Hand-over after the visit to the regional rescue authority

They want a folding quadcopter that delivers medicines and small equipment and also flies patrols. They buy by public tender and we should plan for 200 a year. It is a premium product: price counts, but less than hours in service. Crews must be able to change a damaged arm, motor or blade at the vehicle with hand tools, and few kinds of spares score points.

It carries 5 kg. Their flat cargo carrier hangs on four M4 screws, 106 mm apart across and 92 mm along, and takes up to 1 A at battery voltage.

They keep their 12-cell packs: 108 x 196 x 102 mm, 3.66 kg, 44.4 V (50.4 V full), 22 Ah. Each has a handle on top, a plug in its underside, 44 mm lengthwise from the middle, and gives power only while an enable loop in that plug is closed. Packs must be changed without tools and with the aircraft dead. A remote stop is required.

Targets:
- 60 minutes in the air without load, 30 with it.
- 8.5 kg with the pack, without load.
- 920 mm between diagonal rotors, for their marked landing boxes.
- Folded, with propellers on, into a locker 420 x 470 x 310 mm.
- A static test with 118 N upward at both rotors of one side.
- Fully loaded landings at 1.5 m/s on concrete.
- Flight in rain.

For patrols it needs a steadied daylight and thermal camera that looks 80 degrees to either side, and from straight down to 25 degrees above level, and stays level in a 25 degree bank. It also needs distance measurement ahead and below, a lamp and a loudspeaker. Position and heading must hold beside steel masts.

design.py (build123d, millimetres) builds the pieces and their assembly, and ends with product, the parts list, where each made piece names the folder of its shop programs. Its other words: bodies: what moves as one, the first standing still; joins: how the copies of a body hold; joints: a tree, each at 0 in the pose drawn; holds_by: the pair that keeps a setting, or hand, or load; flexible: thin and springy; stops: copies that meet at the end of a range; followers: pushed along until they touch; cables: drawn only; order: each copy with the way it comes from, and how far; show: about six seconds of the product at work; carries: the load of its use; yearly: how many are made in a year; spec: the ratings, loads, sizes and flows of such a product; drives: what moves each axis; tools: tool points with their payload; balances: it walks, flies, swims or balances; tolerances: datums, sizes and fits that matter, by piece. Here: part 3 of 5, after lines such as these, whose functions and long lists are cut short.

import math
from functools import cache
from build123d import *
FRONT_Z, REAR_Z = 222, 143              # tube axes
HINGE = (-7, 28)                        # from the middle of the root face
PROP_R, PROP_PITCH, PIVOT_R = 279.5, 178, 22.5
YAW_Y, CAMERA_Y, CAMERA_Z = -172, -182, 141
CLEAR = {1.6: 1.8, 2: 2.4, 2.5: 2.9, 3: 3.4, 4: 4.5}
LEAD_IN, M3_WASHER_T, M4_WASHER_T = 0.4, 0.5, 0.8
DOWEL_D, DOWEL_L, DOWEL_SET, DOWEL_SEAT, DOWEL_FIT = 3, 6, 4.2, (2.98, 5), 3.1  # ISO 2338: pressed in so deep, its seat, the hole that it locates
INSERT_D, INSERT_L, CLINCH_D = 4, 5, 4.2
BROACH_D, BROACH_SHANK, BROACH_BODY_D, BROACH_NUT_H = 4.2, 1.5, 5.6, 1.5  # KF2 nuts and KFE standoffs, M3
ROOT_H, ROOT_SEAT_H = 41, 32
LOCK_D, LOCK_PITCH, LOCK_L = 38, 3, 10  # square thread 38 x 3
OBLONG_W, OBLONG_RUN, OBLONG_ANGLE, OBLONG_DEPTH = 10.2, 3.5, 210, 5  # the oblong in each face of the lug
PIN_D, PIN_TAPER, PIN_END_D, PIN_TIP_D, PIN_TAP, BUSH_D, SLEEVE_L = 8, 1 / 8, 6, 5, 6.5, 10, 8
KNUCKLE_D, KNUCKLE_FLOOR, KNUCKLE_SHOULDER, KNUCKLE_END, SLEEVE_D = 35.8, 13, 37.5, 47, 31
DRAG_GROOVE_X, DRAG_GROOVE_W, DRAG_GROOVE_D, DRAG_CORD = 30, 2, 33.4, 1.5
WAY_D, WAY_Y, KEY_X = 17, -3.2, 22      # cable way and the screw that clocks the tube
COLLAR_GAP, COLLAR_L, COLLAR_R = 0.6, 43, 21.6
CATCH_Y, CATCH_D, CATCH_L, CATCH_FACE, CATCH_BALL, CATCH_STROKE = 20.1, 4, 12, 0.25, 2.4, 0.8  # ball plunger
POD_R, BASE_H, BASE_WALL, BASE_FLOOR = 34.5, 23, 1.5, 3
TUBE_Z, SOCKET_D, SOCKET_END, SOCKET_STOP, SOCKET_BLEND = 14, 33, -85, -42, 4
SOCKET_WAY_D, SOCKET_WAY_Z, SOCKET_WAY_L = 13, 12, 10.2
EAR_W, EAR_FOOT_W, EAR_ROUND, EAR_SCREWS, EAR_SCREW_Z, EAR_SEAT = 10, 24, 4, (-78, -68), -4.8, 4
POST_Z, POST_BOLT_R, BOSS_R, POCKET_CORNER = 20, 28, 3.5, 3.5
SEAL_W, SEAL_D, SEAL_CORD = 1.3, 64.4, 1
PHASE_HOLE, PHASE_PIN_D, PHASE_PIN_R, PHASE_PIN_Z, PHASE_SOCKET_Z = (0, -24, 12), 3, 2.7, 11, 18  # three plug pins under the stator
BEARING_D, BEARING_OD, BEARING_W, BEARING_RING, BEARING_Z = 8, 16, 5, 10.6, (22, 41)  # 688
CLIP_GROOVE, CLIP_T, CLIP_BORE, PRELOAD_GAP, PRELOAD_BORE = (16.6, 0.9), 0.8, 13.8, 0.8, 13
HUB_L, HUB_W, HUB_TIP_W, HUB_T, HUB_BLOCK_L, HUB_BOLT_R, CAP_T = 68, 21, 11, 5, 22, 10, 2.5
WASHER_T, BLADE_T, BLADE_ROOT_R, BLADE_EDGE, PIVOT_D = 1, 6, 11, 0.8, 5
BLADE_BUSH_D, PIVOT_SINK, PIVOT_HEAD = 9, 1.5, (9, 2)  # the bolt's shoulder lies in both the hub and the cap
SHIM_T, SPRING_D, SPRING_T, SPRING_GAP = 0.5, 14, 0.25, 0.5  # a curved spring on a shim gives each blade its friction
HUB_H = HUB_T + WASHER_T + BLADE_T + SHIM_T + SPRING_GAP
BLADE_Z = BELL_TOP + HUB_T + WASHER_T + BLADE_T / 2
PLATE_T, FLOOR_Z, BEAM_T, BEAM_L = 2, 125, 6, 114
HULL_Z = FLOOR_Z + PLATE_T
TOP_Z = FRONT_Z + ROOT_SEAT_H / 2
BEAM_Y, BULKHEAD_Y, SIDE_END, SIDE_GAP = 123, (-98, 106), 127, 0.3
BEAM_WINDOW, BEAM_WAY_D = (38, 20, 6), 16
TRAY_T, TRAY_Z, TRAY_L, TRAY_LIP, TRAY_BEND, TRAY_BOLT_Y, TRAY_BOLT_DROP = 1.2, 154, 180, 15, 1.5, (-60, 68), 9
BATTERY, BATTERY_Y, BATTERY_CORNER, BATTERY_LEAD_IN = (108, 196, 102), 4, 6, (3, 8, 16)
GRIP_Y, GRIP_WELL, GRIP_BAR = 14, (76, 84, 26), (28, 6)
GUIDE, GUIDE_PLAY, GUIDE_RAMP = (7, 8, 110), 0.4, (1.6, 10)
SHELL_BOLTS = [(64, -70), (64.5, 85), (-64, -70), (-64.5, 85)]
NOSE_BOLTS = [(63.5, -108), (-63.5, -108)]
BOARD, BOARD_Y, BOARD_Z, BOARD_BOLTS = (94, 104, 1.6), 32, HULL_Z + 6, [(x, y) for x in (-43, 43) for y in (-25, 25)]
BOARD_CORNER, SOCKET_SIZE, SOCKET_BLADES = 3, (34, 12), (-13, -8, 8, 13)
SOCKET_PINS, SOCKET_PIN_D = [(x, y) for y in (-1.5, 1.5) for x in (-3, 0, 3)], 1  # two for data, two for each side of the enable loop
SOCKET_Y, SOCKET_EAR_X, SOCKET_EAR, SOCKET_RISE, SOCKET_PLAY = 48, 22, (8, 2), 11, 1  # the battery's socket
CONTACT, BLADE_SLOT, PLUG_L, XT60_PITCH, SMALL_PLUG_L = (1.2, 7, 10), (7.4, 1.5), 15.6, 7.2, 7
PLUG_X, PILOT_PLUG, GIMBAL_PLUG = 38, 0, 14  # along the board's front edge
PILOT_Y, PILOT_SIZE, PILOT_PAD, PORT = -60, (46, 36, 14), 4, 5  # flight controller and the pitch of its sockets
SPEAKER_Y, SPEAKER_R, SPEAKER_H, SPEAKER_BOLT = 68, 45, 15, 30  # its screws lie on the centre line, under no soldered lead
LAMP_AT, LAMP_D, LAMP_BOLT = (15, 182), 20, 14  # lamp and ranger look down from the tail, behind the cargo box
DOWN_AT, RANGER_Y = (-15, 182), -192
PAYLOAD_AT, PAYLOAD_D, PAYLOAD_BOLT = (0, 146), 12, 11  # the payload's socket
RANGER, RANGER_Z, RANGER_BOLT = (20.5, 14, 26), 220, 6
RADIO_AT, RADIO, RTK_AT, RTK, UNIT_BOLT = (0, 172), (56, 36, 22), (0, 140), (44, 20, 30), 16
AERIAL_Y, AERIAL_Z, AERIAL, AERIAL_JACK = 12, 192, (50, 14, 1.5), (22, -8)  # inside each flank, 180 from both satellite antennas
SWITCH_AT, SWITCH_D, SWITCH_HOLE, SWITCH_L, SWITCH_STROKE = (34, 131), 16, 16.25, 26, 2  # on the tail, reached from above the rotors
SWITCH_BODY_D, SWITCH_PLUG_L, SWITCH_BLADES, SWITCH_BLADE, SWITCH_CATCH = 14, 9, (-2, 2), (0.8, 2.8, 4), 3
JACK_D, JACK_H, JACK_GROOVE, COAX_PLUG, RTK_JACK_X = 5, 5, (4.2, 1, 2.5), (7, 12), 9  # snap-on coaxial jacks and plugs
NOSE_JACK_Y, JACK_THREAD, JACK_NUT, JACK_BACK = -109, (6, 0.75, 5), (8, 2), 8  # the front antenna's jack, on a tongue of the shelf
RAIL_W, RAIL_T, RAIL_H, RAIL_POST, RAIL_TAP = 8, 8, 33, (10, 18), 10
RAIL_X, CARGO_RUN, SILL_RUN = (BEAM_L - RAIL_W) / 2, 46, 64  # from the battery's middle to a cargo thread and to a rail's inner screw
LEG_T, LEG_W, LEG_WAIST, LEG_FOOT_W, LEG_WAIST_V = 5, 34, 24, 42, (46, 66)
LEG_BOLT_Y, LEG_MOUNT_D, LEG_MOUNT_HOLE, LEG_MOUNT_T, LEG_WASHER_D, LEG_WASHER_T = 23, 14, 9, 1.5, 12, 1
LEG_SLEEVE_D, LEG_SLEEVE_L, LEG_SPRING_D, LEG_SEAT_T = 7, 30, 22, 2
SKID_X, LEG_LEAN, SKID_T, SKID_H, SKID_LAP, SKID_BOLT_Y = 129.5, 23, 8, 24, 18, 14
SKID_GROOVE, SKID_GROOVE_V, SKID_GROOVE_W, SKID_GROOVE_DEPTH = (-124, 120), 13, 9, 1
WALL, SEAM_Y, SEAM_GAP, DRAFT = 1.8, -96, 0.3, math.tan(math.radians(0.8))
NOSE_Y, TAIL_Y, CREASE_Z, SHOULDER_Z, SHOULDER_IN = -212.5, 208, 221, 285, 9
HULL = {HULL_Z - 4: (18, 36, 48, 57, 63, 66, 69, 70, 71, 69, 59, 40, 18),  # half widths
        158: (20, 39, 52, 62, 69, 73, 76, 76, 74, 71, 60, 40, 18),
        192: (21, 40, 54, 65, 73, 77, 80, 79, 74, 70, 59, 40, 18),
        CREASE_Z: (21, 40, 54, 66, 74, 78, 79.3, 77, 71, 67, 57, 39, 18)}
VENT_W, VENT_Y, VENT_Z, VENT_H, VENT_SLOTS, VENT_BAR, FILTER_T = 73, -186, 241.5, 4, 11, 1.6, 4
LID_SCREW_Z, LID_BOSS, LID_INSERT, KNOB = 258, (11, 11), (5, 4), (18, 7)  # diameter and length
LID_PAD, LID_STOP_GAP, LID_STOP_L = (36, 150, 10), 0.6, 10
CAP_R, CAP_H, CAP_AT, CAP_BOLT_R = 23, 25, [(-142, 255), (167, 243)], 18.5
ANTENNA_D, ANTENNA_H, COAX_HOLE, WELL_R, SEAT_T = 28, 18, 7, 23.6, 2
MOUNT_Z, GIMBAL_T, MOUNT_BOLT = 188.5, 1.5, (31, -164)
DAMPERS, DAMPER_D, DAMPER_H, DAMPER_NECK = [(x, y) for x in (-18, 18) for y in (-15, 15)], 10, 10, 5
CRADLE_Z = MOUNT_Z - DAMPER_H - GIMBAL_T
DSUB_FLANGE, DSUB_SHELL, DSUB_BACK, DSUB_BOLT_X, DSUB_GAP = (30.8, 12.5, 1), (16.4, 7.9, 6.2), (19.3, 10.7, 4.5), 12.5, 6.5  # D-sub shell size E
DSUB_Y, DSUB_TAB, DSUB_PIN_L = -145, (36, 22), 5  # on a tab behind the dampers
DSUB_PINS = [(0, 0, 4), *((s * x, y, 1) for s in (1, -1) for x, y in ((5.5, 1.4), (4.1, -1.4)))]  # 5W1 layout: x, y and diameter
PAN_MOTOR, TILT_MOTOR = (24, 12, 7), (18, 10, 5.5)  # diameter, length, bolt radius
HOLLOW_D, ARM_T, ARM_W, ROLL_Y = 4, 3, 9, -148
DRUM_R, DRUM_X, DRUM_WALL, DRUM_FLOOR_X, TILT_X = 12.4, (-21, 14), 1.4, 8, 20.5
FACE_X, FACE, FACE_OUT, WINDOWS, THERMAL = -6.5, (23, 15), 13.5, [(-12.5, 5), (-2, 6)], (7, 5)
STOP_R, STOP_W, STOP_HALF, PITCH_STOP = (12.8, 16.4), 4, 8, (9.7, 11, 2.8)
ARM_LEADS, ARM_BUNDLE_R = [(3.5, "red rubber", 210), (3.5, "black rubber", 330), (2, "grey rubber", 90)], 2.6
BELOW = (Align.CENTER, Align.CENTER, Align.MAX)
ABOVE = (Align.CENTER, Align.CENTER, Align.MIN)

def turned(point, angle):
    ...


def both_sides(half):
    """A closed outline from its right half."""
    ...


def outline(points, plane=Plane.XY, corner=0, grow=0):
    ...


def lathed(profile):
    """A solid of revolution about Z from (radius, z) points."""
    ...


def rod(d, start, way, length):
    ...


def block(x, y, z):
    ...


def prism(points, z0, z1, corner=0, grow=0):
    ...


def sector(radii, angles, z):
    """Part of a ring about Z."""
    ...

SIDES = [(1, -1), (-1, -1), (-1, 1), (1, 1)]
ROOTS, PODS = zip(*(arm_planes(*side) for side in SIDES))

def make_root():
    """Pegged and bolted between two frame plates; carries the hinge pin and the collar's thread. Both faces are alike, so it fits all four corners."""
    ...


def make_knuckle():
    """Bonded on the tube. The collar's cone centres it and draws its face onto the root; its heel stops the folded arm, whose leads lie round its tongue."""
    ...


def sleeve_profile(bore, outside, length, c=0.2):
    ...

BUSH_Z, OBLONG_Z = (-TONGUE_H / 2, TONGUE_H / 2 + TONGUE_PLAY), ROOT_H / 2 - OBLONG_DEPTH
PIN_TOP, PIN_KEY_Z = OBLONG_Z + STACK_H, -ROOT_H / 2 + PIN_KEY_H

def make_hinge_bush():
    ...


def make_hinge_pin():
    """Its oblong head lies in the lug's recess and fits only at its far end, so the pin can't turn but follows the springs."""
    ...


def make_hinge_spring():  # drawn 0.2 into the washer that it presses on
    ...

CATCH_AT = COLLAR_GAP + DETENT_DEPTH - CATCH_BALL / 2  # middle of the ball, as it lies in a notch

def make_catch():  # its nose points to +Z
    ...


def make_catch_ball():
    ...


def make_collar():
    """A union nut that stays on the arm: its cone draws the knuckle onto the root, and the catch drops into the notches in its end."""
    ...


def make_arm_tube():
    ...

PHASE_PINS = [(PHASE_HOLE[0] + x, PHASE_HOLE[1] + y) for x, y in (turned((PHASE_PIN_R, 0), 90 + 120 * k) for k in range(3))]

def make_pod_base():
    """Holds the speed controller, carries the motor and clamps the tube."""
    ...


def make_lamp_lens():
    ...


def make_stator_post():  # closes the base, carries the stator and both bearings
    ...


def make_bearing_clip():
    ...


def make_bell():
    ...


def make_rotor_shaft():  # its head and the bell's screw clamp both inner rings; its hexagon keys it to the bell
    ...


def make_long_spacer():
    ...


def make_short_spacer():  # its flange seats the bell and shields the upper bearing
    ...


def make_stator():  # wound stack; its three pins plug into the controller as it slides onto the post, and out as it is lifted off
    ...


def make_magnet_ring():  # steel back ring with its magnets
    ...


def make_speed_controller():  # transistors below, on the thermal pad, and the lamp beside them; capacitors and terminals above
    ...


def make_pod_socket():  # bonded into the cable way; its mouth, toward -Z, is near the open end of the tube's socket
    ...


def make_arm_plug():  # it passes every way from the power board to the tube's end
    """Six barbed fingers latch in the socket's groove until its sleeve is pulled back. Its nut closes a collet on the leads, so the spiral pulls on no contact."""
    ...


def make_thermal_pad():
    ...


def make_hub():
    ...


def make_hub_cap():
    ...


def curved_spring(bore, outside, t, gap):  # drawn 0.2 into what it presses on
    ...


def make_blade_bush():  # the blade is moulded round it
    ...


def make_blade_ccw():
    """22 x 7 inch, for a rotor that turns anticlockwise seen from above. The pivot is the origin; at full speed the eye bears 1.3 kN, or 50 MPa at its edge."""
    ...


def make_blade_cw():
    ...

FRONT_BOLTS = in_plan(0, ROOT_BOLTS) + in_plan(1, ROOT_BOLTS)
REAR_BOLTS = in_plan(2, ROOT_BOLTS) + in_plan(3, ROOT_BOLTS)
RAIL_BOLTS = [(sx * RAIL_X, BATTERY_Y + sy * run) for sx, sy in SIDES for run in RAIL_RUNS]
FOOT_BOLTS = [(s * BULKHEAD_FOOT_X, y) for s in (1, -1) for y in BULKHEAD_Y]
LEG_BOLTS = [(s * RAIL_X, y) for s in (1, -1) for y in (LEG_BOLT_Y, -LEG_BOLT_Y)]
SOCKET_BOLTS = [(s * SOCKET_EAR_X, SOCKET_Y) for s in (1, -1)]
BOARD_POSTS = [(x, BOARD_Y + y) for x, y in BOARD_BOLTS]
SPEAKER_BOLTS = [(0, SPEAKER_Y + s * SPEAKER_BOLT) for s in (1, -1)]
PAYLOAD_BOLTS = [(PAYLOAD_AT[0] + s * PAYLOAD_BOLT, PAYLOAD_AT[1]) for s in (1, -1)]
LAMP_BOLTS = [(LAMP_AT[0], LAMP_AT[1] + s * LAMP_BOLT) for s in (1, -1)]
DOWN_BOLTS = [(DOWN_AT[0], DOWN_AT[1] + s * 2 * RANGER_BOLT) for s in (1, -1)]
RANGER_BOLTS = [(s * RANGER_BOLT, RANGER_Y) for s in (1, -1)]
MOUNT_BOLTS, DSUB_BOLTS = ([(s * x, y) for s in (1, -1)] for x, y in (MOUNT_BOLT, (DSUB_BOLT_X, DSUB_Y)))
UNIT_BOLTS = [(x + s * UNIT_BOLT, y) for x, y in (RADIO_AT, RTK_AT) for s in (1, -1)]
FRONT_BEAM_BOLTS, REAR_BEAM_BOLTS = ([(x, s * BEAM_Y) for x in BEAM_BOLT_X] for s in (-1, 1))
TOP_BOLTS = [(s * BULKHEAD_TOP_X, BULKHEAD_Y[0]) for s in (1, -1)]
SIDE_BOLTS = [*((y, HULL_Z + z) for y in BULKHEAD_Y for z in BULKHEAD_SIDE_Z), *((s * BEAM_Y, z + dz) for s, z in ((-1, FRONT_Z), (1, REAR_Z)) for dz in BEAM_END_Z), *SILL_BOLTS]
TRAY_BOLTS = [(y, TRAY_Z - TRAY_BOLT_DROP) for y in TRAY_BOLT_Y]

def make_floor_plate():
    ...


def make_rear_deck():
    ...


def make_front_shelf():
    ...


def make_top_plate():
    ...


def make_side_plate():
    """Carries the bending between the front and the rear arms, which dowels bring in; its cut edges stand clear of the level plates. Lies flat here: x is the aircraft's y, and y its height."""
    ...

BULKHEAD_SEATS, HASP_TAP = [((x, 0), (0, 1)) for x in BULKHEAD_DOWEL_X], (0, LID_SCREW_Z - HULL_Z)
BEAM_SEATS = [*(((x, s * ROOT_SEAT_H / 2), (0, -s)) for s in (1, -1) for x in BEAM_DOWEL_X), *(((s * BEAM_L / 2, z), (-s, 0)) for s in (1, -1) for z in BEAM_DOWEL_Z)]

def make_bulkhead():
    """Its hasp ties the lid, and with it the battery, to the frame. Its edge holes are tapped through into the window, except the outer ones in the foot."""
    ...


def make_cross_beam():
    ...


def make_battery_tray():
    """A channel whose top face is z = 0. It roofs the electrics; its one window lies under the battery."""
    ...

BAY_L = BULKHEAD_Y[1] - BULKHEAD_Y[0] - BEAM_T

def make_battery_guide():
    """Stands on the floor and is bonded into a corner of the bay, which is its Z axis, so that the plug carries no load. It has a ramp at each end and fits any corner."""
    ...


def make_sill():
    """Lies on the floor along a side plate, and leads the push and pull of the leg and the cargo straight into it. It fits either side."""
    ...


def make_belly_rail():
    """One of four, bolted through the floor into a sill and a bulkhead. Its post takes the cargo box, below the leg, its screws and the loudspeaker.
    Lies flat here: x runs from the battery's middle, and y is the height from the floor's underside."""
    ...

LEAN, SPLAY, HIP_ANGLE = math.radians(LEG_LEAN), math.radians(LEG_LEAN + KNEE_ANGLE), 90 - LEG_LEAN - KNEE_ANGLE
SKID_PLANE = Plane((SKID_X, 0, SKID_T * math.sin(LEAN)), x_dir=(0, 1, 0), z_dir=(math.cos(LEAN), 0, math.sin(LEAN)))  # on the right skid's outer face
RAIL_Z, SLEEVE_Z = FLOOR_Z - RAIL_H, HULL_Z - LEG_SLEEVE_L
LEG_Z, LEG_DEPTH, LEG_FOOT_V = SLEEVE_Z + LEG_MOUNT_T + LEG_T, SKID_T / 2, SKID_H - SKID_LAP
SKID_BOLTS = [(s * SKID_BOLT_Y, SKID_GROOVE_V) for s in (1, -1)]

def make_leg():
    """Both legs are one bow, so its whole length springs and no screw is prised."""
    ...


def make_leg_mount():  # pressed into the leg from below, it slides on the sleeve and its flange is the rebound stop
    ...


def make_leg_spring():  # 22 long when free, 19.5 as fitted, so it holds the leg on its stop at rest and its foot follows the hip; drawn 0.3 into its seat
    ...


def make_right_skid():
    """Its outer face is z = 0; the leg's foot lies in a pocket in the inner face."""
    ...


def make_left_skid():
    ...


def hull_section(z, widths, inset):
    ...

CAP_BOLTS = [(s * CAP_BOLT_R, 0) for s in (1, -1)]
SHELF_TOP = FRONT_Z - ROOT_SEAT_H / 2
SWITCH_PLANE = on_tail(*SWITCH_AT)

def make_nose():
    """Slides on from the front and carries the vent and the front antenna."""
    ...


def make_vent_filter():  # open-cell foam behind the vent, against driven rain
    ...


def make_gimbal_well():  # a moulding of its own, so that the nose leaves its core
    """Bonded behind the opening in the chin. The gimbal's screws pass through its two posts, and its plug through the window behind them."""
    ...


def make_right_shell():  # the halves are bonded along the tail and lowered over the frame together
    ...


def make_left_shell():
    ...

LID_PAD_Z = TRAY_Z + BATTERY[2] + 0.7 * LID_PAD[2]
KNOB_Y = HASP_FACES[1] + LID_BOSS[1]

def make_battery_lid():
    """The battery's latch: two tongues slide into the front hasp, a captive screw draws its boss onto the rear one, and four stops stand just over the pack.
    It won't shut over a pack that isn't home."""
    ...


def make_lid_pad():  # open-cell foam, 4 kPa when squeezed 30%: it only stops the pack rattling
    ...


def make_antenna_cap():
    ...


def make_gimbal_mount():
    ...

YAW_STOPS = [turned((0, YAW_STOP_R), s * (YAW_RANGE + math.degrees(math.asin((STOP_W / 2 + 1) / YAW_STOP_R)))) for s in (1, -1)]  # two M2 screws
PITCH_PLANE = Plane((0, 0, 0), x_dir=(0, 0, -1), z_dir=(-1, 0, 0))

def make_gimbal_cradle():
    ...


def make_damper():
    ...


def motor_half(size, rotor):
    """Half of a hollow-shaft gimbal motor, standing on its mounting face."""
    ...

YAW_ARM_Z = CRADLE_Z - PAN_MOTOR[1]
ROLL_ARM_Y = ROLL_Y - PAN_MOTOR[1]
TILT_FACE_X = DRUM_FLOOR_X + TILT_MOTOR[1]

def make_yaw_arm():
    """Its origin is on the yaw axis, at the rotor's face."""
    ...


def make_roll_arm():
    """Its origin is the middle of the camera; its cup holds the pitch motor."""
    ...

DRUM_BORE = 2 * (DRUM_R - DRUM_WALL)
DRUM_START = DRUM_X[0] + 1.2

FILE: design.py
def make_camera_drum():
    with BuildPart() as part:
        add(rod(2 * DRUM_R, (DRUM_START, 0, 0), (1, 0, 0), DRUM_X[1] - DRUM_START))
        with BuildSketch(Plane.XZ):
            with Locations((FACE_X, 0)):
                SlotOverall(*FACE)
        extrude(amount=FACE_OUT)
        chamfer(part.edges().group_by(Axis.Y)[0], 0.8)
        add(PITCH_PLANE * sector(PITCH_STOP[:2], (-STOP_HALF, STOP_HALF), (-DRUM_X[1] - PITCH_STOP[2], 1 - DRUM_X[1])))  # runs in an arc in the roll arm's cup
        add([rod(DRUM_BORE, (DRUM_FLOOR_X - 2, 0, 0), (-1, 0, 0), 30), rod(TILT_MOTOR[0] + 1, (DRUM_FLOOR_X, 0, 0), (1, 0, 0), 10)], mode=Mode.SUBTRACT)
        add([rod(d, (0, 0, z), (1, 0, 0), 10) for z, d in ((0, HOLLOW_D), (TILT_MOTOR[2], CLEAR[2]), (-TILT_MOTOR[2], CLEAR[2]))], mode=Mode.SUBTRACT)
        add([rod(d - 1.2, (x, -5, 0), (0, -1, 0), 10) for x, d in WINDOWS], mode=Mode.SUBTRACT)
        with BuildSketch(Plane.XZ.offset(FACE_OUT)):
            with Locations((WINDOWS[0][0], 0)):
                Rectangle(THERMAL[0] + 0.2, THERMAL[1] + 0.2)
            with Locations((WINDOWS[1][0], 0)):
                Circle(WINDOWS[1][1] / 2 + 0.1)
        extrude(amount=-1, mode=Mode.SUBTRACT)
    return part.part


def make_drum_cap():  # it seals the drum, which is changed as a unit with its pitch motor
    with BuildPart() as part:
        Cylinder(DRUM_R, DRUM_START - DRUM_X[0], align=BELOW)
        chamfer(part.edges().group_by(Axis.Z)[0], LEAD_IN)
        Cylinder(DRUM_BORE / 2 - 0.1, 2, align=ABOVE)
    return part.part


def make_camera_module():  # two sensors behind their lenses, on a carrier that lies against the drum's cap
    with BuildPart() as part:
        add(block((DRUM_START + 2, 3), (-4, 6), (-6, 6)))
        add([rod(d - 1, (x, -4, 0), (0, -1, 0), 6) for x, d in WINDOWS])
    return part.part


def make_thermal_window():
    with BuildPart() as part:
        Box(*THERMAL, 1, align=ABOVE)
    return part.part


def make_camera_window():
    with BuildPart() as part:
        Cylinder(WINDOWS[1][1] / 2, 1, align=ABOVE)
    return part.part


# ================================================================ Electrics

BOARD_HOLES = [*BOARD_BOLTS, *((x, y - BOARD_Y) for x, y in SOCKET_BOLTS)]


def make_power_board():
    with BuildPart() as part:
        with BuildSketch():
            RectangleRounded(*BOARD[:2], BOARD_CORNER)
            with Locations(*BOARD_HOLES):
                Circle(1.6, mode=Mode.SUBTRACT)
            with Locations(*((x, SOCKET_Y - BOARD_Y) for x in SOCKET_BLADES)):
                SlotOverall(*BLADE_SLOT, rotation=90, mode=Mode.SUBTRACT)
        extrude(amount=BOARD[2])
    return part.part


SOCKET_H = TRAY_Z - BOARD_Z - BOARD[2] + SOCKET_RISE


def make_battery_socket():
    """Its ears are screwed through the board to two standoffs, which take the plugging force."""
    with BuildPart() as part:
        Box(*SOCKET_SIZE, SOCKET_H, align=ABOVE)
        chamfer(part.edges().group_by(Axis.Z)[-1], 1.5)
        with BuildSketch():
            SlotCenterToCenter(2 * SOCKET_EAR_X, SOCKET_EAR[0])
            with GridLocations(2 * SOCKET_EAR_X, 0, 2, 1):
                Circle(CLEAR[3] / 2, mode=Mode.SUBTRACT)
        extrude(amount=SOCKET_EAR[1])
        with Locations(*((x, 0, SOCKET_H) for x in SOCKET_BLADES)):
            Box(*CONTACT, align=BELOW, mode=Mode.SUBTRACT)
        with Locations(*((x, y, SOCKET_H) for x, y in SOCKET_PINS)):
            Cylinder(SOCKET_PIN_D / 2, CONTACT[2], align=BELOW, mode=Mode.SUBTRACT)
    return part.part


def make_battery():
    """Cased pack with a handle that the fingers go under, a tapered foot that finds the bay, and its floating plug, which doesn't bottom."""
    (w, length, h), (side, end, rise) = BATTERY, BATTERY_LEAD_IN
    with BuildPart() as part:
        for z, less in ((0, 2), (rise, 0), (h, 0)):
            with BuildSketch(Plane.XY.offset(z)):
                RectangleRounded(w - less * side, length - less * end, BATTERY_CORNER)
        loft(ruled=True)
        with Locations((0, SOCKET_Y - BATTERY_Y)):
            Box(*(size + 2 * SOCKET_PLAY for size in SOCKET_SIZE), SOCKET_RISE + SOCKET_PLAY, align=ABOVE, mode=Mode.SUBTRACT)
        with Locations(*((x, SOCKET_Y - BATTERY_Y, SOCKET_RISE + SOCKET_PLAY) for x in SOCKET_BLADES)):
            Box(CONTACT[0], CONTACT[1] - 1, CONTACT[2], align=BELOW)
        with Locations(*((x, y + SOCKET_Y - BATTERY_Y, SOCKET_RISE + SOCKET_PLAY) for x, y in SOCKET_PINS)):
            Cylinder(SOCKET_PIN_D / 2, CONTACT[2], align=BELOW)
        with BuildSketch(Plane.XZ.offset(BATTERY_Y - GRIP_Y)):
            with Locations((0, h)):
                RectangleRounded(GRIP_WELL[0], 2 * GRIP_WELL[2], 16)
                RectangleRounded(GRIP_BAR[0], 2 * GRIP_BAR[1], 3, mode=Mode.SUBTRACT)
        extrude(amount=GRIP_WELL[1] / 2, both=True, mode=Mode.SUBTRACT)
    return part.part


def unit(size, bolts=(), sockets=()):
    """A cased module that stands on z = 0, tapped M3 from below, with plugs at (x, side, z)."""
    with BuildPart() as part:
        Box(*size, align=ABOVE)
        fillet(part.edges().filter_by(Axis.Z), 3)
        for x, side, z in sockets:
            with Locations((x, side * size[1] / 2, z)):
                Box(4, 4, 4)
        for x in bolts:
            add(rod(3, (x, 0, 0), (0, 0, 1), 6), mode=Mode.SUBTRACT)
    return part.part


def make_flight_controller():
    return unit(PILOT_SIZE, sockets=[*((k * PORT, 1, 7) for k in range(-4, 5)), *((k * PORT, -1, 7) for k in (-4, -1, 1, 4))])


def make_damping_pad():
    with BuildPart() as part:
        with BuildSketch():
            RectangleRounded(*PILOT_SIZE[:2], 3)
            RectangleRounded(PILOT_SIZE[0] - 18, PILOT_SIZE[1] - 18, 3, mode=Mode.SUBTRACT)
        extrude(amount=PILOT_PAD)
    return part.part


def coax_jack(z=0):
    r, groove, low, high = JACK_D / 2, JACK_GROOVE[0] / 2, z + JACK_GROOVE[1], z + JACK_GROOVE[2]
    return lathed([(0, z), (r, z), (r, low), (groove, low), (groove, high), (r, high + 0.4), (r, z + JACK_H - 0.6), (r - 0.6, z + JACK_H), (0, z + JACK_H)])


def make_antenna_plug():
    """Its slit skirt snaps into the jack's groove."""
    (d, length), bore, bead, (_, low, high) = COAX_PLUG, JACK_D / 2 + 0.05, JACK_GROOVE[0] / 2 + 0.05, JACK_GROOVE
    with BuildPart() as part:
        add(lathed([(bore, 0), (bore + 0.5, 0), (bore + 0.5, JACK_H + 2), (d / 2, JACK_H + 2), (d / 2, length - 2), (d / 2 - 1.5, length), (0, length), (0, JACK_H + 2),
                    (bore, JACK_H + 2), (bore, high + 0.4), (bead, high), (bead, low + 0.6), (bore, low + 0.1)]))
        with PolarLocations(bore, 4):
            Box(3, 0.6, JACK_H + 2, align=ABOVE, mode=Mode.SUBTRACT)
    return part.part


def make_antenna_jack():
    with BuildPart() as part:
        with BuildSketch():
            RegularPolygon(JACK_NUT[0] / 2, 6, major_radius=False)
        extrude(amount=-JACK_NUT[1])
        Cylinder(JACK_D / 2, JACK_BACK, align=BELOW)
        Cylinder(JACK_THREAD[0] / 2, JACK_THREAD[2], align=ABOVE)
        add(coax_jack(JACK_THREAD[2]))
    return part.part


def make_rtk_receiver():
    with BuildPart() as part:
        add(unit(RTK, (-UNIT_BOLT, UNIT_BOLT), [(-8, -1, 20), (8, -1, 20)]))
        add([Pos(s * RTK_JACK_X, 0) * coax_jack(RTK[2]) for s in (1, -1)])
    return part.part


def make_radio():
    with BuildPart() as part:
        add(unit(RADIO, (-UNIT_BOLT, UNIT_BOLT)))
        add([Pos(s * AERIAL_JACK[0], AERIAL_JACK[1]) * coax_jack(RADIO[2]) for s in (1, -1)])
    return part.part


def d_shape(size, grow=0):
    (w, h), lean = size[:2], size[1] * math.tan(math.radians(10))
    return both_sides([(w / 2 - lean + grow, -h / 2 - grow), (w / 2 + grow, h / 2 + grow)])


def d_sub(post):
    """The flange, from z = 0 up, with the insulator's back below it and two tapped posts."""
    with BuildPart() as part:
        with BuildSketch():
            RectangleRounded(*DSUB_FLANGE[:2], 1.5)
        extrude(amount=DSUB_FLANGE[2])
        add(prism(d_shape(DSUB_BACK), -DSUB_BACK[2], 0, 2.5))
        add([rod(5, (x, 0, post[0]), (0, 0, 1), post[1] - post[0]) for x, _ in DSUB_BOLTS])
        add([rod(3, (x, 0, post[0]), (0, 0, 1), post[1] - post[0]) for x, _ in DSUB_BOLTS], mode=Mode.SUBTRACT)
    return part.part


DSUB_Z = SHELF_TOP - PLATE_T - 2 * DSUB_FLANGE[2] - DSUB_GAP  # under the plug's flange
SOCKET_POST, PLUG_POST = (0, DSUB_FLANGE[2] + 3), (MOUNT_Z + GIMBAL_T - DSUB_Z, DSUB_FLANGE[2])


def make_gimbal_socket():
    """Hangs under the shelf, just clear of the gimbal well, which slides by with the nose."""
    with BuildPart() as part:
        add([d_sub(SOCKET_POST), prism(d_shape(DSUB_SHELL), DSUB_FLANGE[2], DSUB_FLANGE[2] + DSUB_SHELL[2], 2.4)])
        add([rod(d, (x, y, DSUB_FLANGE[2]), (0, 0, 1), DSUB_SHELL[2]) for x, y, d in DSUB_PINS], mode=Mode.SUBTRACT)
    return part.part


def make_gimbal_plug():
    """Stands on the gimbal's mount and mates as the gimbal is offered up; the mount's two screws keep it home."""
    with BuildPart() as part:
        add([d_sub(PLUG_POST), prism(d_shape(DSUB_SHELL, 0.6), DSUB_FLANGE[2], DSUB_FLANGE[2] + DSUB_SHELL[2], 3)])
        add(prism(d_shape(DSUB_SHELL, 0.15), DSUB_FLANGE[2], DSUB_FLANGE[2] + DSUB_SHELL[2], 2.5), mode=Mode.SUBTRACT)
        add([rod(d, (x, y, DSUB_FLANGE[2]), (0, 0, 1), DSUB_PIN_L) for x, y, d in DSUB_PINS])
    return part.part


def make_radio_antenna():
    with BuildPart() as part:
        Box(*AERIAL, align=ABOVE)
    return part.part


def make_main_switch():
    r, catch = SWITCH_BODY_D / 2, SWITCH_CATCH - SWITCH_L
    with BuildPart() as part:
        add(lathed([(0, -SWITCH_L), (r, -SWITCH_L), (r, catch), (r - 0.6, catch), (r - 0.6, catch + 2.5), (r, catch + 2.5), (r, -10), (SWITCH_D / 2, -10), (SWITCH_D / 2, 0),
                    (9.5, 0), (9.5, 1), (8, 2), (6.1, 2), (6.1, -6), (0, -6)]))
        with Locations(*((x, 0, -SWITCH_L) for x in SWITCH_BLADES)):
            Box(*SWITCH_BLADE, align=BELOW)
    return part.part


def make_switch_plug():
    """Goes over the switch's two blades; two hooks latch in the groove behind them."""
    r = SWITCH_BODY_D / 2
    hook = [(r - 1, -SWITCH_PLUG_L), (r + 1.1, -SWITCH_PLUG_L), (r + 1.1, SWITCH_CATCH + 2), (r + 0.1, SWITCH_CATCH + 2), (r - 0.5, SWITCH_CATCH), (r + 0.1, SWITCH_CATCH),
            (r + 0.1, 2 - SWITCH_PLUG_L), (r - 1, 2 - SWITCH_PLUG_L)]
    with BuildPart() as part:
        Cylinder(r - 0.5, SWITCH_PLUG_L, align=BELOW)
        for s in (1, -1):
            extrude(outline([(s * y, z) for y, z in hook], Plane.YZ), 1.5, both=True)
        with Locations(*((x, 0) for x in SWITCH_BLADES)):
            Box(*SWITCH_BLADE[:2], SWITCH_BLADE[2] + 1, align=BELOW, mode=Mode.SUBTRACT)
    return part.part


def make_switch_button():
    with BuildPart() as part:
        with Locations((0, 0, SWITCH_STROKE - 6)):
            Cylinder(6.05, 8, align=ABOVE)
        fillet(part.edges().group_by(Axis.Z)[-1], 1)
    return part.part


def make_switch_nut():
    return hex_nut(SWITCH_D, 19, -3)


def make_payload_socket():
    with BuildPart() as part:
        Cylinder(PAYLOAD_D / 2, PLATE_T + 4, align=BELOW)
        Cylinder(PAYLOAD_D / 2, 9, align=ABOVE)
        with BuildSketch():
            SlotCenterToCenter(2 * PAYLOAD_BOLT, 7)
        extrude(amount=6)
        add([rod(PAYLOAD_D - 3, (0, 0, -PLATE_T - 4), (0, 0, 1), 7), *(rod(2, (s * PAYLOAD_BOLT, 0, 0), (0, 0, 1), 5) for s in (1, -1))], mode=Mode.SUBTRACT)
    return part.part


def make_antenna():
    with BuildPart() as part:
        Cylinder(ANTENNA_D / 2, ANTENNA_H, align=ABOVE)
        fillet(part.edges().group_by(Axis.Z)[-1], 3)
        Cylinder(2.5, 4, align=BELOW)
    return part.part


def ranger_head():
    """The ranger's optical head, which looks along -Z from its face at z = 0."""
    with BuildPart() as part:
        with BuildSketch():
            RectangleRounded(*RANGER[:2], 2.5)
        extrude(amount=RANGER[2])
        add([rod(10.5, (3, -0.5, 0), (0, 0, 1), 2.5), rod(3.5, (-5.5, 1, 0), (0, 0, 1), 2.5)], mode=Mode.SUBTRACT)
    return part.part


RANGER_FOOT = RANGER_Z - SHELF_TOP


def make_forward_ranger():
    with BuildPart() as part:
        add(ranger_head())
        add(block((-RANGER[0] / 2, RANGER[0] / 2), (0, RANGER_FOOT), (RANGER_Y - NOSE_Y - 5, RANGER[2])))
        add([rod(2, (x, RANGER_FOOT, y - NOSE_Y), (0, -1, 0), 5) for x, y in RANGER_BOLTS], mode=Mode.SUBTRACT)
    return part.part


def make_down_ranger():
    with BuildPart() as part:
        add(ranger_head() & block((-20, 20), (-20, 20), (0, 20)))
        add(block((-4, 4), (-2 * RANGER_BOLT - 3, 2 * RANGER_BOLT + 3), (PLATE_T + 1, PLATE_T + 7)))
        add([rod(2, (0, y - DOWN_AT[1], PLATE_T + 1), (0, 0, 1), 5) for _, y in DOWN_BOLTS], mode=Mode.SUBTRACT)
    return part.part


def make_belly_lamp():
    with BuildPart() as part:
        Cylinder(LAMP_D / 2, PLATE_T + 2, align=BELOW)
        chamfer(part.edges().group_by(Axis.Z)[0], 1)
        Cylinder(LAMP_D / 2 + 1.5, 14, align=ABOVE)
        with BuildSketch():
            SlotCenterToCenter(2 * LAMP_BOLT, 6, rotation=90)
        extrude(amount=6)
        add([rod(2, (0, s * LAMP_BOLT, 0), (0, 0, 1), 5) for s in (1, -1)], mode=Mode.SUBTRACT)
    return part.part


def make_loudspeaker():
    with BuildPart() as part:
        add(lathed([(0, 0), (0, -SPEAKER_H), (SPEAKER_R - 20, -SPEAKER_H), (SPEAKER_R - 5, 3 - SPEAKER_H), (SPEAKER_R, -7), (SPEAKER_R, 0)]))
        for r in range(6, 24, 5):
            add(lathed([(r, -SPEAKER_H), (r + 2.5, -SPEAKER_H), (r + 2.5, 3 - SPEAKER_H), (r, 3 - SPEAKER_H)]), mode=Mode.SUBTRACT)
        add([rod(3, (0, s * SPEAKER_BOLT, 0), (0, 0, -1), 6) for s in (1, -1)], mode=Mode.SUBTRACT)
    return part.part


# ================================================================ Standard parts

M4_NUT = (7, 3.2)
HEADS = {"ISO4762": {2: (3.8, 2, 1.5), 3: (5.5, 3, 2.5), 4: (7, 4, 3)},
         "ISO7380": {2.5: (4.7, 1.4, 1.5), 3: (5.7, 1.65, 2), 4: (7.6, 2.2, 2.5)},
         "ISO7045": {2: (4, 1.6, 1.3)}, "TAPPING": {2.2: (4.2, 1.8, 1.3)}}


def keyed(profile, key, top, depth):
    with BuildPart() as part:
        add(lathed(profile))
        with BuildSketch(Plane.XY.offset(top)):
            RegularPolygon(key / 2, 6, major_radius=False)
        extrude(amount=-depth, mode=Mode.SUBTRACT)
    return part.part


@cache
def screw(name):
    kind, size = name.split()
    d, length = map(float, size.lstrip("M").split("x"))
    across, high, key = HEADS[kind][d]
    r, h = d / 2, across / 2
    head = [(h, high - 0.1 * d), (h - 0.1 * d, high)] if kind == "ISO4762" else [(h, 0.2 * high), (0.85 * h, 0.6 * high), (0.5 * h, high)]
    return keyed([(0, -length), (0.78 * r, -length), (r, 0.24 * r - length), (r, 0), (h, 0), *head, (0, high)], key, high, 0.6 * high)


PIVOT_L, PIVOT_THREAD = HUB_H - HUB_T + CAP_T + PIVOT_SINK, HUB_T - PIVOT_SINK


def make_pivot_bolt():
    (d, high), r, end = PIVOT_HEAD, PIVOT_D / 2 - 0.015, -PIVOT_L - PIVOT_THREAD
    return keyed([(0, end), (2, end), (2, -PIVOT_L), (r, -PIVOT_L), (r, 0), (d / 2, 0), (d / 2, high - 0.5), (d / 2 - 0.5, high), (0, high)], 2.5, high, 2)


def make_set_screw():
    return keyed([(0, -4), (1.2, -4), (1.5, -3.7), (1.5, 0), (0, 0)], 1.5, 0, 1.5)


THUMB_THREAD = (1 - LID_BOSS[1], 0.5 - LID_BOSS[1] - BEAM_T)


def make_thumb_screw():
    """Its neck runs free in the lid's insert, which keeps it captive."""
    with BuildPart() as part:
        Cylinder(KNOB[0] / 2, KNOB[1], align=ABOVE)
        with PolarLocations(KNOB[0] / 2 + 0.3, 20):
            Cylinder(0.9, KNOB[1], align=ABOVE, mode=Mode.SUBTRACT)
        add(lathed([(0, 0), (1.5, 0), (1.5, THUMB_THREAD[0]), (2, THUMB_THREAD[0]), (2, THUMB_THREAD[1] + 0.5), (1.5, THUMB_THREAD[1]), (0, THUMB_THREAD[1])]))
    return part.part


def make_dowel():
    return lathed([(0, 0), *sleeve_profile(0, DOWEL_D, DOWEL_L, 0.3)[1:]])


def ring(bore, outside, z0, z1):
    return lathed([(bore / 2, z0), (outside / 2, z0), (outside / 2, z1), (bore / 2, z1)])


def hex_nut(d, across, high):
    with BuildPart() as part:
        with BuildSketch():
            RegularPolygon(across / 2, 6, major_radius=False)
            Circle(d / 2, mode=Mode.SUBTRACT)
        extrude(amount=high)
    return part.part


def make_clinch_nut():
    return lathed([(1.5, -0.9), (CLINCH_D / 2, -0.9), (CLINCH_D / 2, 0), (3.15, 0), (3.15, 1.5), (1.5, 1.5)])


def broaching_post(height):  # its knurl, which cuts into the laminate, is drawn at the hole's size
    return lathed([(1.5, -BROACH_SHANK), (BROACH_D / 2, -BROACH_SHANK), (BROACH_D / 2, 0), (BROACH_BODY_D / 2, 0), (BROACH_BODY_D / 2, height), (1.5, height)])


def grommet(hole, wall, ways=(), squeeze=0):  # open, or with ways (diameter, place) that grip and seal; drawn free, so into the hole and what passes
    r, lip = hole / 2 + squeeze, hole / 2 + 1
    bore = 0 if ways else r - 1.2
    with BuildPart() as part:
        add(lathed([(bore, -1), (lip, -1), (lip, 0), (r, 0), (r, wall), (lip, wall), (lip, wall + 1), (bore, wall + 1)]))
        for d, place in ways:
            add(rod(d - 2 * squeeze, (*place, -1), (0, 0, 1), wall + 2), mode=Mode.SUBTRACT)
    return part.part


def o_ring(bore, cord):
    with BuildPart() as part:
        Torus((bore + cord) / 2, cord / 2)
    return part.part


# ================================================================ Places

UP, DOWN, FORE, AFT = (0, 0, 1), (0, 0, -1), (0, -1, 0), (0, 1, 0)
RIGHT, LEFT = (1, 0, 0), (-1, 0, 0)
ARMS = range(4)
SPIN = [-1, 1, -1, 1]                   # 1: anticlockwise from above
ROOT_AT, POD_AT = [p.location for p in ROOTS], [p.location for p in PODS]
HUB_AT = [pod * Rot(0, 0, 90) for pod in POD_AT]
PINS = [root.from_local_coords(HINGE) for root in ROOTS]
PIN_AT = [Plane(pin, x_dir=root.from_local_coords(Vector(HINGE) + turned((1, 0), OBLONG_ANGLE)) - pin, z_dir=UP).location for pin, root in zip(PINS, ROOTS)]
PIVOTS = [[pod.from_local_coords((0, s * PIVOT_R, BLADE_Z)) for s in (1, -1)] for pod in PODS]
SKIDS = [SKID_PLANE, Plane((-SKID_X, 0, SKID_PLANE.origin.Z), x_dir=FORE, z_dir=(-math.cos(LEAN), 0, math.sin(LEAN)))]
DECK_Z = REAR_Z + ROOT_SEAT_H / 2
BOARD_TOP = BOARD_Z + BOARD[2]
RTK_JACKS = [Vector(RTK_AT[0] + s * RTK_JACK_X, RTK_AT[1], DECK_Z + PLATE_T + RTK[2]) for s in (-1, 1)]  # for the front antenna and the rear one
RADIO_JACKS = [Vector(RADIO_AT[0] + s * AERIAL_JACK[0], RADIO_AT[1] + AERIAL_JACK[1], DECK_Z + PLATE_T + RADIO[2]) for s in (1, -1)]
NOSE_JACK = Vector(0, NOSE_JACK_Y, SHELF_TOP - PLATE_T + JACK_THREAD[2])


def at(point, z=UP, x=None):
    return Plane(point, x_dir=x, z_dir=z).location


def upright(point, way):
    """A place on a level run of leads: Z along them, Y up."""
    return Plane(point, x_dir=Vector(UP).cross(Vector(way)), z_dir=way)


BEAM_WAYS = [upright((sx * PLUG_X, sy * (BEAM_Y - BEAM_T / 2), FRONT_Z if sy < 0 else REAR_Z), (0, sy, 0)) for sx, sy in SIDES]
KNUCKLE_WAYS = [upright(root.from_local_coords((LOCK_L, WAY_Y, 0)), root.x_dir) for root in ROOTS]
SOCKET_WAYS = [upright(pod.from_local_coords((SOCKET_STOP, 0, SOCKET_WAY_Z)), pod.x_dir) for pod in PODS]
GUIDES = [at((sx * BEAM_L / 2, BATTERY_Y + sy * BAY_L / 2, HULL_Z + GUIDE[2] / 2), (0, 0, sx * sy), (-sx, 0, 0)) for sx, sy in SIDES]
BULKHEAD_AT = [at((0, y + BEAM_T / 2, HULL_Z), FORE, RIGHT) for y in BULKHEAD_Y]
BEAM_AT = [at((0, s * BEAM_Y + BEAM_T / 2, z), FORE, RIGHT) for s, z in ((-1, FRONT_Z), (1, REAR_Z))]
DOWELS = [(f"{name}-{k + 1}", place * at((*p, BEAM_T / 2), (*way, 0)))  # the piece that each is pressed into, and the mouth of its seat
          for name, places, seats in (("Cross beam", BEAM_AT, BEAM_SEATS), ("Bulkhead", BULKHEAD_AT, BULKHEAD_SEATS)) for k, place in enumerate(places) for p, way in seats]


def aerial_plane(s):
    """Flat on the inside of a flank, with Z inward."""
    wall = hull_section(AERIAL_Z, HULL[AERIAL_Z], WALL + 0.1) & block((0, 90), (AERIAL_Y - AERIAL[0] / 2, AERIAL_Y + AERIAL[0] / 2), (100, 290))
    front, rear = (Vector(s * v.X, v.Y, v.Z) for v in wall.vertices().sort_by(Axis.Y))
    return Plane((front + rear) / 2, x_dir=rear - front, z_dir=Vector(UP).cross(rear - front) * s)


AERIALS = [aerial_plane(s) for s in (1, -1)]


def blade_places(hand):
    return [at(pivot, UP, PODS[a].y_dir * s) for a in ARMS if SPIN[a] == hand for pivot, s in zip(PIVOTS[a], (1, -1))]


# Places of the M3 x 8 screws that hold the frame together
FRAME_SCREWS = {"rear beam": [at((*p, FLOOR_Z), DOWN) for p in REAR_BEAM_BOLTS],
                "feet": [at((*p, FLOOR_Z), DOWN) for p in FOOT_BOLTS],
                "deck": [at((*p, DECK_Z + PLATE_T)) for p in REAR_BEAM_BOLTS],
                "shelf": [at((*p, SHELF_TOP - PLATE_T), DOWN) for p in FRONT_BEAM_BOLTS],
                "top": [at((*p, TOP_Z + PLATE_T)) for p in FRONT_BEAM_BOLTS],
                "bulkhead": [at((*p, TOP_Z + PLATE_T)) for p in TOP_BOLTS],
                "right": [at((BEAM_L / 2 + PLATE_T, *p), RIGHT) for p in SIDE_BOLTS],
                "left": [at((-BEAM_L / 2 - PLATE_T, *p), LEFT) for p in SIDE_BOLTS]}
ROOT_SCREWS = [at((*p, z + s * (ROOT_SEAT_H / 2 + PLATE_T)), (0, 0, s)) for bolts, z in ((FRONT_BOLTS, FRONT_Z), (REAR_BOLTS, REAR_Z)) for s in (-1, 1) for p in bolts]
SLEEVE_ENDS = [at((*p, SLEEVE_Z), DOWN) for p in LEG_BOLTS]
GIMBAL_SCREWS = [*(at((s * PAN_MOTOR[2], YAW_Y, CRADLE_Z + GIMBAL_T)) for s in (1, -1)),
                 *(at((s * PAN_MOTOR[2], YAW_Y, YAW_ARM_Z - ARM_T / 2), DOWN) for s in (1, -1)),
                 *(at((DRUM_FLOOR_X - 2, CAMERA_Y, CAMERA_Z + s * TILT_MOTOR[2]), LEFT) for s in (1, -1)),
                 *(at((TILT_X - 1, CAMERA_Y, CAMERA_Z + s * TILT_MOTOR[2]), RIGHT) for s in (1, -1))]
GIMBAL_LONG_SCREWS = [*(at((s * PAN_MOTOR[2], ROLL_Y + ARM_T, CAMERA_Z), AFT) for s in (1, -1)),
                      *(at((0, ROLL_ARM_Y - ARM_T, CAMERA_Z + s * PAN_MOTOR[2]), FORE) for s in (1, -1))]

if __name__ == "__main__":
    root, knuckle, bush, pin, collar, tube = make_root(), make_knuckle(), make_hinge_bush(), make_hinge_pin(), make_collar(), make_arm_tube()
    base, lens, post, bell, shaft = make_pod_base(), make_lamp_lens(), make_stator_post(), make_bell(), make_rotor_shaft()
    long_spacer, short_spacer, stator, magnets = make_long_spacer(), make_short_spacer(), make_stator(), make_magnet_ring()
    controller, thermal_pad, hub, hub_cap = make_speed_controller(), make_thermal_pad(), make_hub(), make_hub_cap()
    blade_ccw, blade_cw, pivot_bolt, set_screw = make_blade_ccw(), make_blade_cw(), make_pivot_bolt(), make_set_screw()

    side_plate, bulkhead, beam, rail, leg_mount = make_side_plate(), make_bulkhead(), make_cross_beam(), make_belly_rail(), make_leg_mount()
    cap, antenna, damper, dowel, clinch_nut = make_antenna_cap(), make_antenna(), make_damper(), make_dowel(), make_clinch_nut()
    hinge_sleeve, hinge_spring, catch, catch_ball = ring(PIN_END_D, PIN_D, 0, SLEEVE_L), make_hinge_spring(), make_catch(), make_catch_ball()
    bearing_clip, bearing_spring = make_bearing_clip(), curved_spring(PRELOAD_BORE, BEARING_OD - 0.1, SPRING_T, PRELOAD_GAP)
    pod_socket, arm_plug, blade_bush, radio_antenna = make_pod_socket(), make_arm_plug(), make_blade_bush(), make_radio_antenna()
    inner_ring, outer_ring = ring(BEARING_D, BEARING_RING, 0, BEARING_W), ring(BEARING_RING + 0.2, BEARING_OD, 0, BEARING_W)
    drag_ring, pod_seal = o_ring(DRAG_GROOVE_D, DRAG_CORD), o_ring(SEAL_D, SEAL_CORD)
    pin_washer, m4_washer, blade_washer = ring(3.2, 7, 0, M3_WASHER_T), ring(4.3, 9, 0, M4_WASHER_T), ring(5.3, 10, 0, WASHER_T)
    blade_shim, blade_spring, guide = ring(5.1, 10, 0, SHIM_T), curved_spring(PIVOT_D + 0.3, SPRING_D, SPRING_T, SPRING_GAP), make_battery_guide()
    phase_grommet = grommet(PHASE_HOLE[2], BASE_H - POST_Z, [(PHASE_PIN_D, (x - PHASE_HOLE[0], y - PHASE_HOLE[1])) for x, y in PHASE_PINS], 0.3)
    beam_grommet = grommet(BEAM_WAY_D, BEAM_T, [(d, turned((ARM_BUNDLE_R, 0), angle)) for d, _, angle in ARM_LEADS])
    knuckle_liner, leg_washer = grommet(WAY_D, KNUCKLE_FLOOR - LOCK_L), ring(4.3, LEG_WASHER_D, 0, LEG_WASHER_T)
    sill, leg_spring, leg_sleeve, leg_seat = make_sill(), make_leg_spring(), ring(4.3, LEG_SLEEVE_D, 0, LEG_SLEEVE_L), ring(LEG_SLEEVE_D + 0.4, LEG_SPRING_D, -LEG_SEAT_T, 0)
    skid_nut, antenna_plug = hex_nut(4, *M4_NUT), make_antenna_plug()
    insert, standoff, shelf_nut = ring(3, INSERT_D, -INSERT_L, 0), broaching_post(BOARD_Z - HULL_Z), broaching_post(BROACH_NUT_H)
    assembly = Compound(children=[
        Pos(0, 0, FLOOR_Z) * make_floor_plate(),  # Floor plate-1
        Pos(0, 0, DECK_Z) * make_rear_deck(),  # Rear deck-1
        Pos(0, 0, SHELF_TOP - PLATE_T) * make_front_shelf(),  # Front shelf-1
        Pos(0, 0, TOP_Z) * make_top_plate(),  # Top plate-1
        *[at((x, 0, 0), RIGHT, AFT) * side_plate for x in (BEAM_L / 2, -BEAM_L / 2 - PLATE_T)],  # Side plate
        *[place * bulkhead for place in BULKHEAD_AT],  # Bulkhead
        *[place * beam for place in BEAM_AT],  # Cross beam
        *[place * Pos(0, 0, DOWEL_SET - DOWEL_L) * dowel for _, place in DOWELS],  # Dowel
        Pos(0, 0, TRAY_Z) * make_battery_tray(),  # Battery tray-1
        *[at((s * (BEAM_L / 2 - TRAY_T), *p), (-s, 0, 0)) * clinch_nut for s in (1, -1) for p in TRAY_BOLTS],  # Clinch nut
        *[at((s * (BEAM_L / 2 + PLATE_T), *p), (s, 0, 0)) * screw("ISO7380 M3x6") for s in (1, -1) for p in TRAY_BOLTS],  # Tray screw
        *[place * guide for place in GUIDES],  # Battery guide
        *[way.location * beam_grommet for way in BEAM_WAYS],  # Beam grommet
        *[Pos(*p, SHELF_TOP) * shelf_nut for p in MOUNT_BOLTS],  # Shelf nut
        *[place * screw("ISO7380 M3x8") for places in FRAME_SCREWS.values() for place in places],  # Frame screw
        *[place * root for place in ROOT_AT],  # Arm root
        *[place * screw("ISO7380 M4x10") for place in ROOT_SCREWS],  # Root screw
        *[Pos(s * RAIL_X, 0, HULL_Z) * sill for s in (1, -1)],  # Sill
        *[at((sx * RAIL_X - sy * RAIL_W / 2, BATTERY_Y, FLOOR_Z), (sy, 0, 0), (0, sy, 0)) * rail for sx, sy in SIDES],  # Belly rail
        *[at((*p, FLOOR_Z - RAIL_T), DOWN) * screw("ISO7380 M3x16") for p in RAIL_BOLTS],  # Rail screw
        Pos(0, 0, 0) * make_leg(),  # Leg-1
        *[Pos(*p, LEG_Z - LEG_T) * leg_mount for p in LEG_BOLTS],  # Leg mount
        *[Pos(*p, SLEEVE_Z) * leg_sleeve for p in LEG_BOLTS],  # Leg sleeve
        *[Pos(*p, LEG_Z) * leg_spring for p in LEG_BOLTS],  # Leg spring
        *[Pos(*p, FLOOR_Z) * leg_seat for p in LEG_BOLTS],  # Leg seat
        *[place * leg_washer for place in SLEEVE_ENDS],  # Leg washer
        *[place * Pos(0, 0, LEG_WASHER_T) * screw("ISO7380 M4x40") for place in SLEEVE_ENDS],  # Leg screw
        SKIDS[0].location * make_right_skid(),  # Right skid-1
        SKIDS[1].location * make_left_skid(),  # Left skid-1
        *[skid.location * Pos(*p, -SKID_GROOVE_DEPTH) * screw("ISO7380 M4x12") for skid in SKIDS for p in SKID_BOLTS],  # Skid screw
        *[skid.location * at((*p, -LEG_DEPTH - LEG_T), DOWN) * skid_nut for skid in SKIDS for p in SKID_BOLTS],  # Skid nut

        Pos(0, 0, 0) * make_right_shell(),  # Right shell-1
        Pos(0, 0, 0) * make_left_shell(),  # Left shell-1
        Pos(0, 0, 0) * make_gimbal_well(),  # Gimbal well-1
        Pos(0, 0, 0) * make_nose(),  # Nose-1
        at((0, VENT_Y + WALL + FILTER_T, VENT_Z), FORE, RIGHT) * make_vent_filter(),  # Vent filter-1
        Pos(0, 0, 0) * make_battery_lid(),  # Battery lid-1
        Pos(0, BATTERY_Y, LID_PAD_Z - LID_PAD[2]) * make_lid_pad(),  # Lid pad-1
        at((0, KNOB_Y, LID_SCREW_Z), AFT) * make_thumb_screw(),  # Thumb screw-1
        at((0, KNOB_Y, LID_SCREW_Z), AFT) * ring(4, LID_INSERT[0], -LID_INSERT[1], 0),  # Lid insert-1
        *[at((*p, HULL_Z), DOWN) * insert for p in SHELL_BOLTS + NOSE_BOLTS],  # Insert
        *[at((*p, FLOOR_Z), DOWN) * screw("ISO7380 M3x6") for p in SHELL_BOLTS + NOSE_BOLTS],  # Shell screw
        *[Pos(0, y, z) * cap for y, z in CAP_AT],  # Antenna cap
        *[Pos(0, y, z) * antenna for y, z in CAP_AT],  # Antenna
        *[at((bx, y + by, z - SEAT_T), DOWN) * screw("TAPPING 2.2x6.5") for y, z in CAP_AT for bx, by in CAP_BOLTS],  # Cap screw

        *[Pos(*p, HULL_Z) * standoff for p in BOARD_POSTS + SOCKET_BOLTS],  # Standoff
        Pos(0, BOARD_Y, BOARD_Z) * make_power_board(),  # Power board-1
        Pos(0, SOCKET_Y, BOARD_TOP) * make_battery_socket(),  # Battery socket-1
        *[Pos(*p, BOARD_TOP + SOCKET_EAR[1]) * screw("ISO7380 M3x8") for p in SOCKET_BOLTS],  # Socket screw
        Pos(0, BATTERY_Y, TRAY_Z) * make_battery(),  # Battery-1
        Pos(0, PILOT_Y, HULL_Z) * make_damping_pad(),  # Damping pad-1
        Pos(0, PILOT_Y, HULL_Z + PILOT_PAD) * make_flight_controller(),  # Flight controller-1
        Pos(*RTK_AT, DECK_Z + PLATE_T) * make_rtk_receiver(),  # RTK receiver-1
        Pos(*RADIO_AT, DECK_Z + PLATE_T) * make_radio(),  # Radio-1
        *[plane.location * radio_antenna for plane in AERIALS],  # Radio antenna
        SWITCH_PLANE.location * make_main_switch(),  # Main switch-1
        SWITCH_PLANE.location * make_switch_button(),  # Switch button-1
        SWITCH_PLANE.location * Pos(0, 0, -WALL - 0.1) * make_switch_nut(),  # Switch nut-1
        SWITCH_PLANE.location * Pos(0, 0, -SWITCH_L) * make_switch_plug(),  # Switch plug-1
        Pos(0, NOSE_JACK_Y, SHELF_TOP - PLATE_T) * make_antenna_jack(),  # Antenna jack-1
        Pos(0, NOSE_JACK_Y, SHELF_TOP) * hex_nut(JACK_THREAD[0], *JACK_NUT),  # Jack nut-1
        *[Pos(jack) * antenna_plug for jack in (*RTK_JACKS, *RADIO_JACKS, NOSE_JACK)],  # Antenna plug
        at((0, DSUB_Y, SHELF_TOP - PLATE_T), DOWN, LEFT) * make_gimbal_socket(),  # Gimbal socket-1
        Pos(0, DSUB_Y, DSUB_Z) * make_gimbal_plug(),  # Gimbal plug-1
        Pos(*PAYLOAD_AT, HULL_Z) * make_payload_socket(),  # Payload socket-1
        at((0, NOSE_Y, RANGER_Z), AFT, RIGHT) * make_forward_ranger(),  # Forward ranger-1
        Pos(*DOWN_AT, FLOOR_Z - 1) * make_down_ranger(),  # Down ranger-1
        Pos(*LAMP_AT, HULL_Z) * make_belly_lamp(),  # Belly lamp-1
        Pos(0, SPEAKER_Y, FLOOR_Z) * make_loudspeaker(),  # Loudspeaker-1
        *[Pos(*p, BOARD_TOP) * screw("ISO7380 M3x6") for p in BOARD_POSTS],  # Unit screw
        *[Pos(*p, HULL_Z) * screw("ISO7380 M3x6") for p in SPEAKER_BOLTS],  # Unit screw
        *[at((*p, DECK_Z), DOWN) * screw("ISO7380 M3x6") for p in UNIT_BOLTS],  # Unit screw
        *[at((*p, z), way) * screw("ISO7380 M3x6") for z, way in ((SHELF_TOP, UP), (MOUNT_Z, DOWN)) for p in DSUB_BOLTS],  # Unit screw
        *[at((*p, FLOOR_Z), DOWN) * screw("ISO4762 M2x6") for p in LAMP_BOLTS + DOWN_BOLTS + PAYLOAD_BOLTS],  # Sensor screw
        *[at((*p, SHELF_TOP - PLATE_T), DOWN) * screw("ISO4762 M2x6") for p in RANGER_BOLTS],  # Sensor screw

        Pos(0, YAW_Y, MOUNT_Z) * make_gimbal_mount(),  # Gimbal mount-1
        *[at((*p, MOUNT_Z), DOWN) * screw("ISO7380 M3x20") for p in MOUNT_BOLTS],  # Mount screw
        *[Pos(x, YAW_Y + y, MOUNT_Z - DAMPER_H) * damper for x, y in DAMPERS],  # Damper
        Pos(0, YAW_Y, CRADLE_Z) * make_gimbal_cradle(),  # Gimbal cradle-1
        at((0, YAW_Y, CRADLE_Z), DOWN, RIGHT) * motor_half(PAN_MOTOR, False),  # Yaw stator-1
        at((0, YAW_Y, YAW_ARM_Z), UP, RIGHT) * motor_half(PAN_MOTOR, True),  # Yaw rotor-1
        Pos(0, YAW_Y, YAW_ARM_Z) * make_yaw_arm(),  # Yaw arm-1
        at((0, ROLL_Y, CAMERA_Z), FORE, RIGHT) * motor_half(PAN_MOTOR, False),  # Roll stator-1
        at((0, ROLL_ARM_Y, CAMERA_Z), AFT, UP) * motor_half(PAN_MOTOR, True),  # Roll rotor-1
        Pos(0, CAMERA_Y, CAMERA_Z) * make_roll_arm(),  # Roll arm-1
        at((TILT_FACE_X, CAMERA_Y, CAMERA_Z), LEFT, UP) * motor_half(TILT_MOTOR, False),  # Pitch stator-1
        at((DRUM_FLOOR_X, CAMERA_Y, CAMERA_Z), RIGHT, UP) * motor_half(TILT_MOTOR, True),  # Pitch rotor-1
        Pos(0, CAMERA_Y, CAMERA_Z) * make_camera_drum(),  # Camera drum-1
        at((DRUM_START, CAMERA_Y, CAMERA_Z), RIGHT) * make_drum_cap(),  # Drum cap-1
        Pos(0, CAMERA_Y, CAMERA_Z) * make_camera_module(),  # Camera module-1
        at((WINDOWS[0][0], CAMERA_Y + 1 - FACE_OUT, CAMERA_Z), FORE, RIGHT) * make_thermal_window(),  # Thermal window-1
        at((WINDOWS[1][0], CAMERA_Y + 1 - FACE_OUT, CAMERA_Z), FORE) * make_camera_window(),  # Camera window-1
        *[place * screw("ISO7045 M2x5") for place in GIMBAL_SCREWS],  # Gimbal screw
        *[place * screw("ISO7045 M2x6") for place in GIMBAL_LONG_SCREWS],  # Gimbal arm screw
        *[Pos(x, YAW_Y + y, CRADLE_Z + GIMBAL_T) * screw("ISO7045 M2x6") for x, y in YAW_STOPS],  # Stop screw

        *[place * knuckle for place in ROOT_AT],  # Knuckle
        *[place * bush for place in PIN_AT],  # Hinge bush
        *[place * Pos(0, 0, OBLONG_Z - SLEEVE_L - 0.2) * hinge_sleeve for place in PIN_AT],  # Hinge sleeve
        *[place * pin for place in PIN_AT],  # Hinge pin
        *[place * Pos(0, 0, OBLONG_Z) * hinge_spring for place in PIN_AT],  # Hinge spring
        *[place * Pos(0, 0, PIN_TOP) * pin_washer for place in PIN_AT],  # Pin washer
        *[place * Pos(0, 0, PIN_TOP + M3_WASHER_T) * screw("ISO7380 M3x6") for place in PIN_AT],  # Pin screw
        *[place * at((CATCH_FACE, CATCH_Y, 0), RIGHT) * catch for place in ROOT_AT],  # Catch
        *[place * Pos(CATCH_AT, CATCH_Y, 0) * catch_ball for place in ROOT_AT],  # Catch ball
        *[place * at((DRAG_GROOVE_X + DRAG_GROOVE_W / 2, 0, 0), RIGHT) * drag_ring for place in ROOT_AT],  # Drag ring
        *[way.location * knuckle_liner for way in KNUCKLE_WAYS],  # Knuckle liner
        *[place * Pos(KNUCKLE_FLOOR, 0, 0) * tube for place in ROOT_AT],  # Arm tube
        *[place * Pos(KEY_X, 0, KNUCKLE_D / 2 - 0.5) * set_screw for place in ROOT_AT],  # Tube screw
        *[place * at((COLLAR_GAP, 0, 0), RIGHT, AFT) * collar for place in ROOT_AT],  # Collar

        *[place * base for place in POD_AT],  # Pod base
        *[place * at((x, EAR_SEAT, EAR_SCREW_Z), AFT) * screw("ISO4762 M3x10") for place in POD_AT for x in EAR_SCREWS],  # Clamp screw
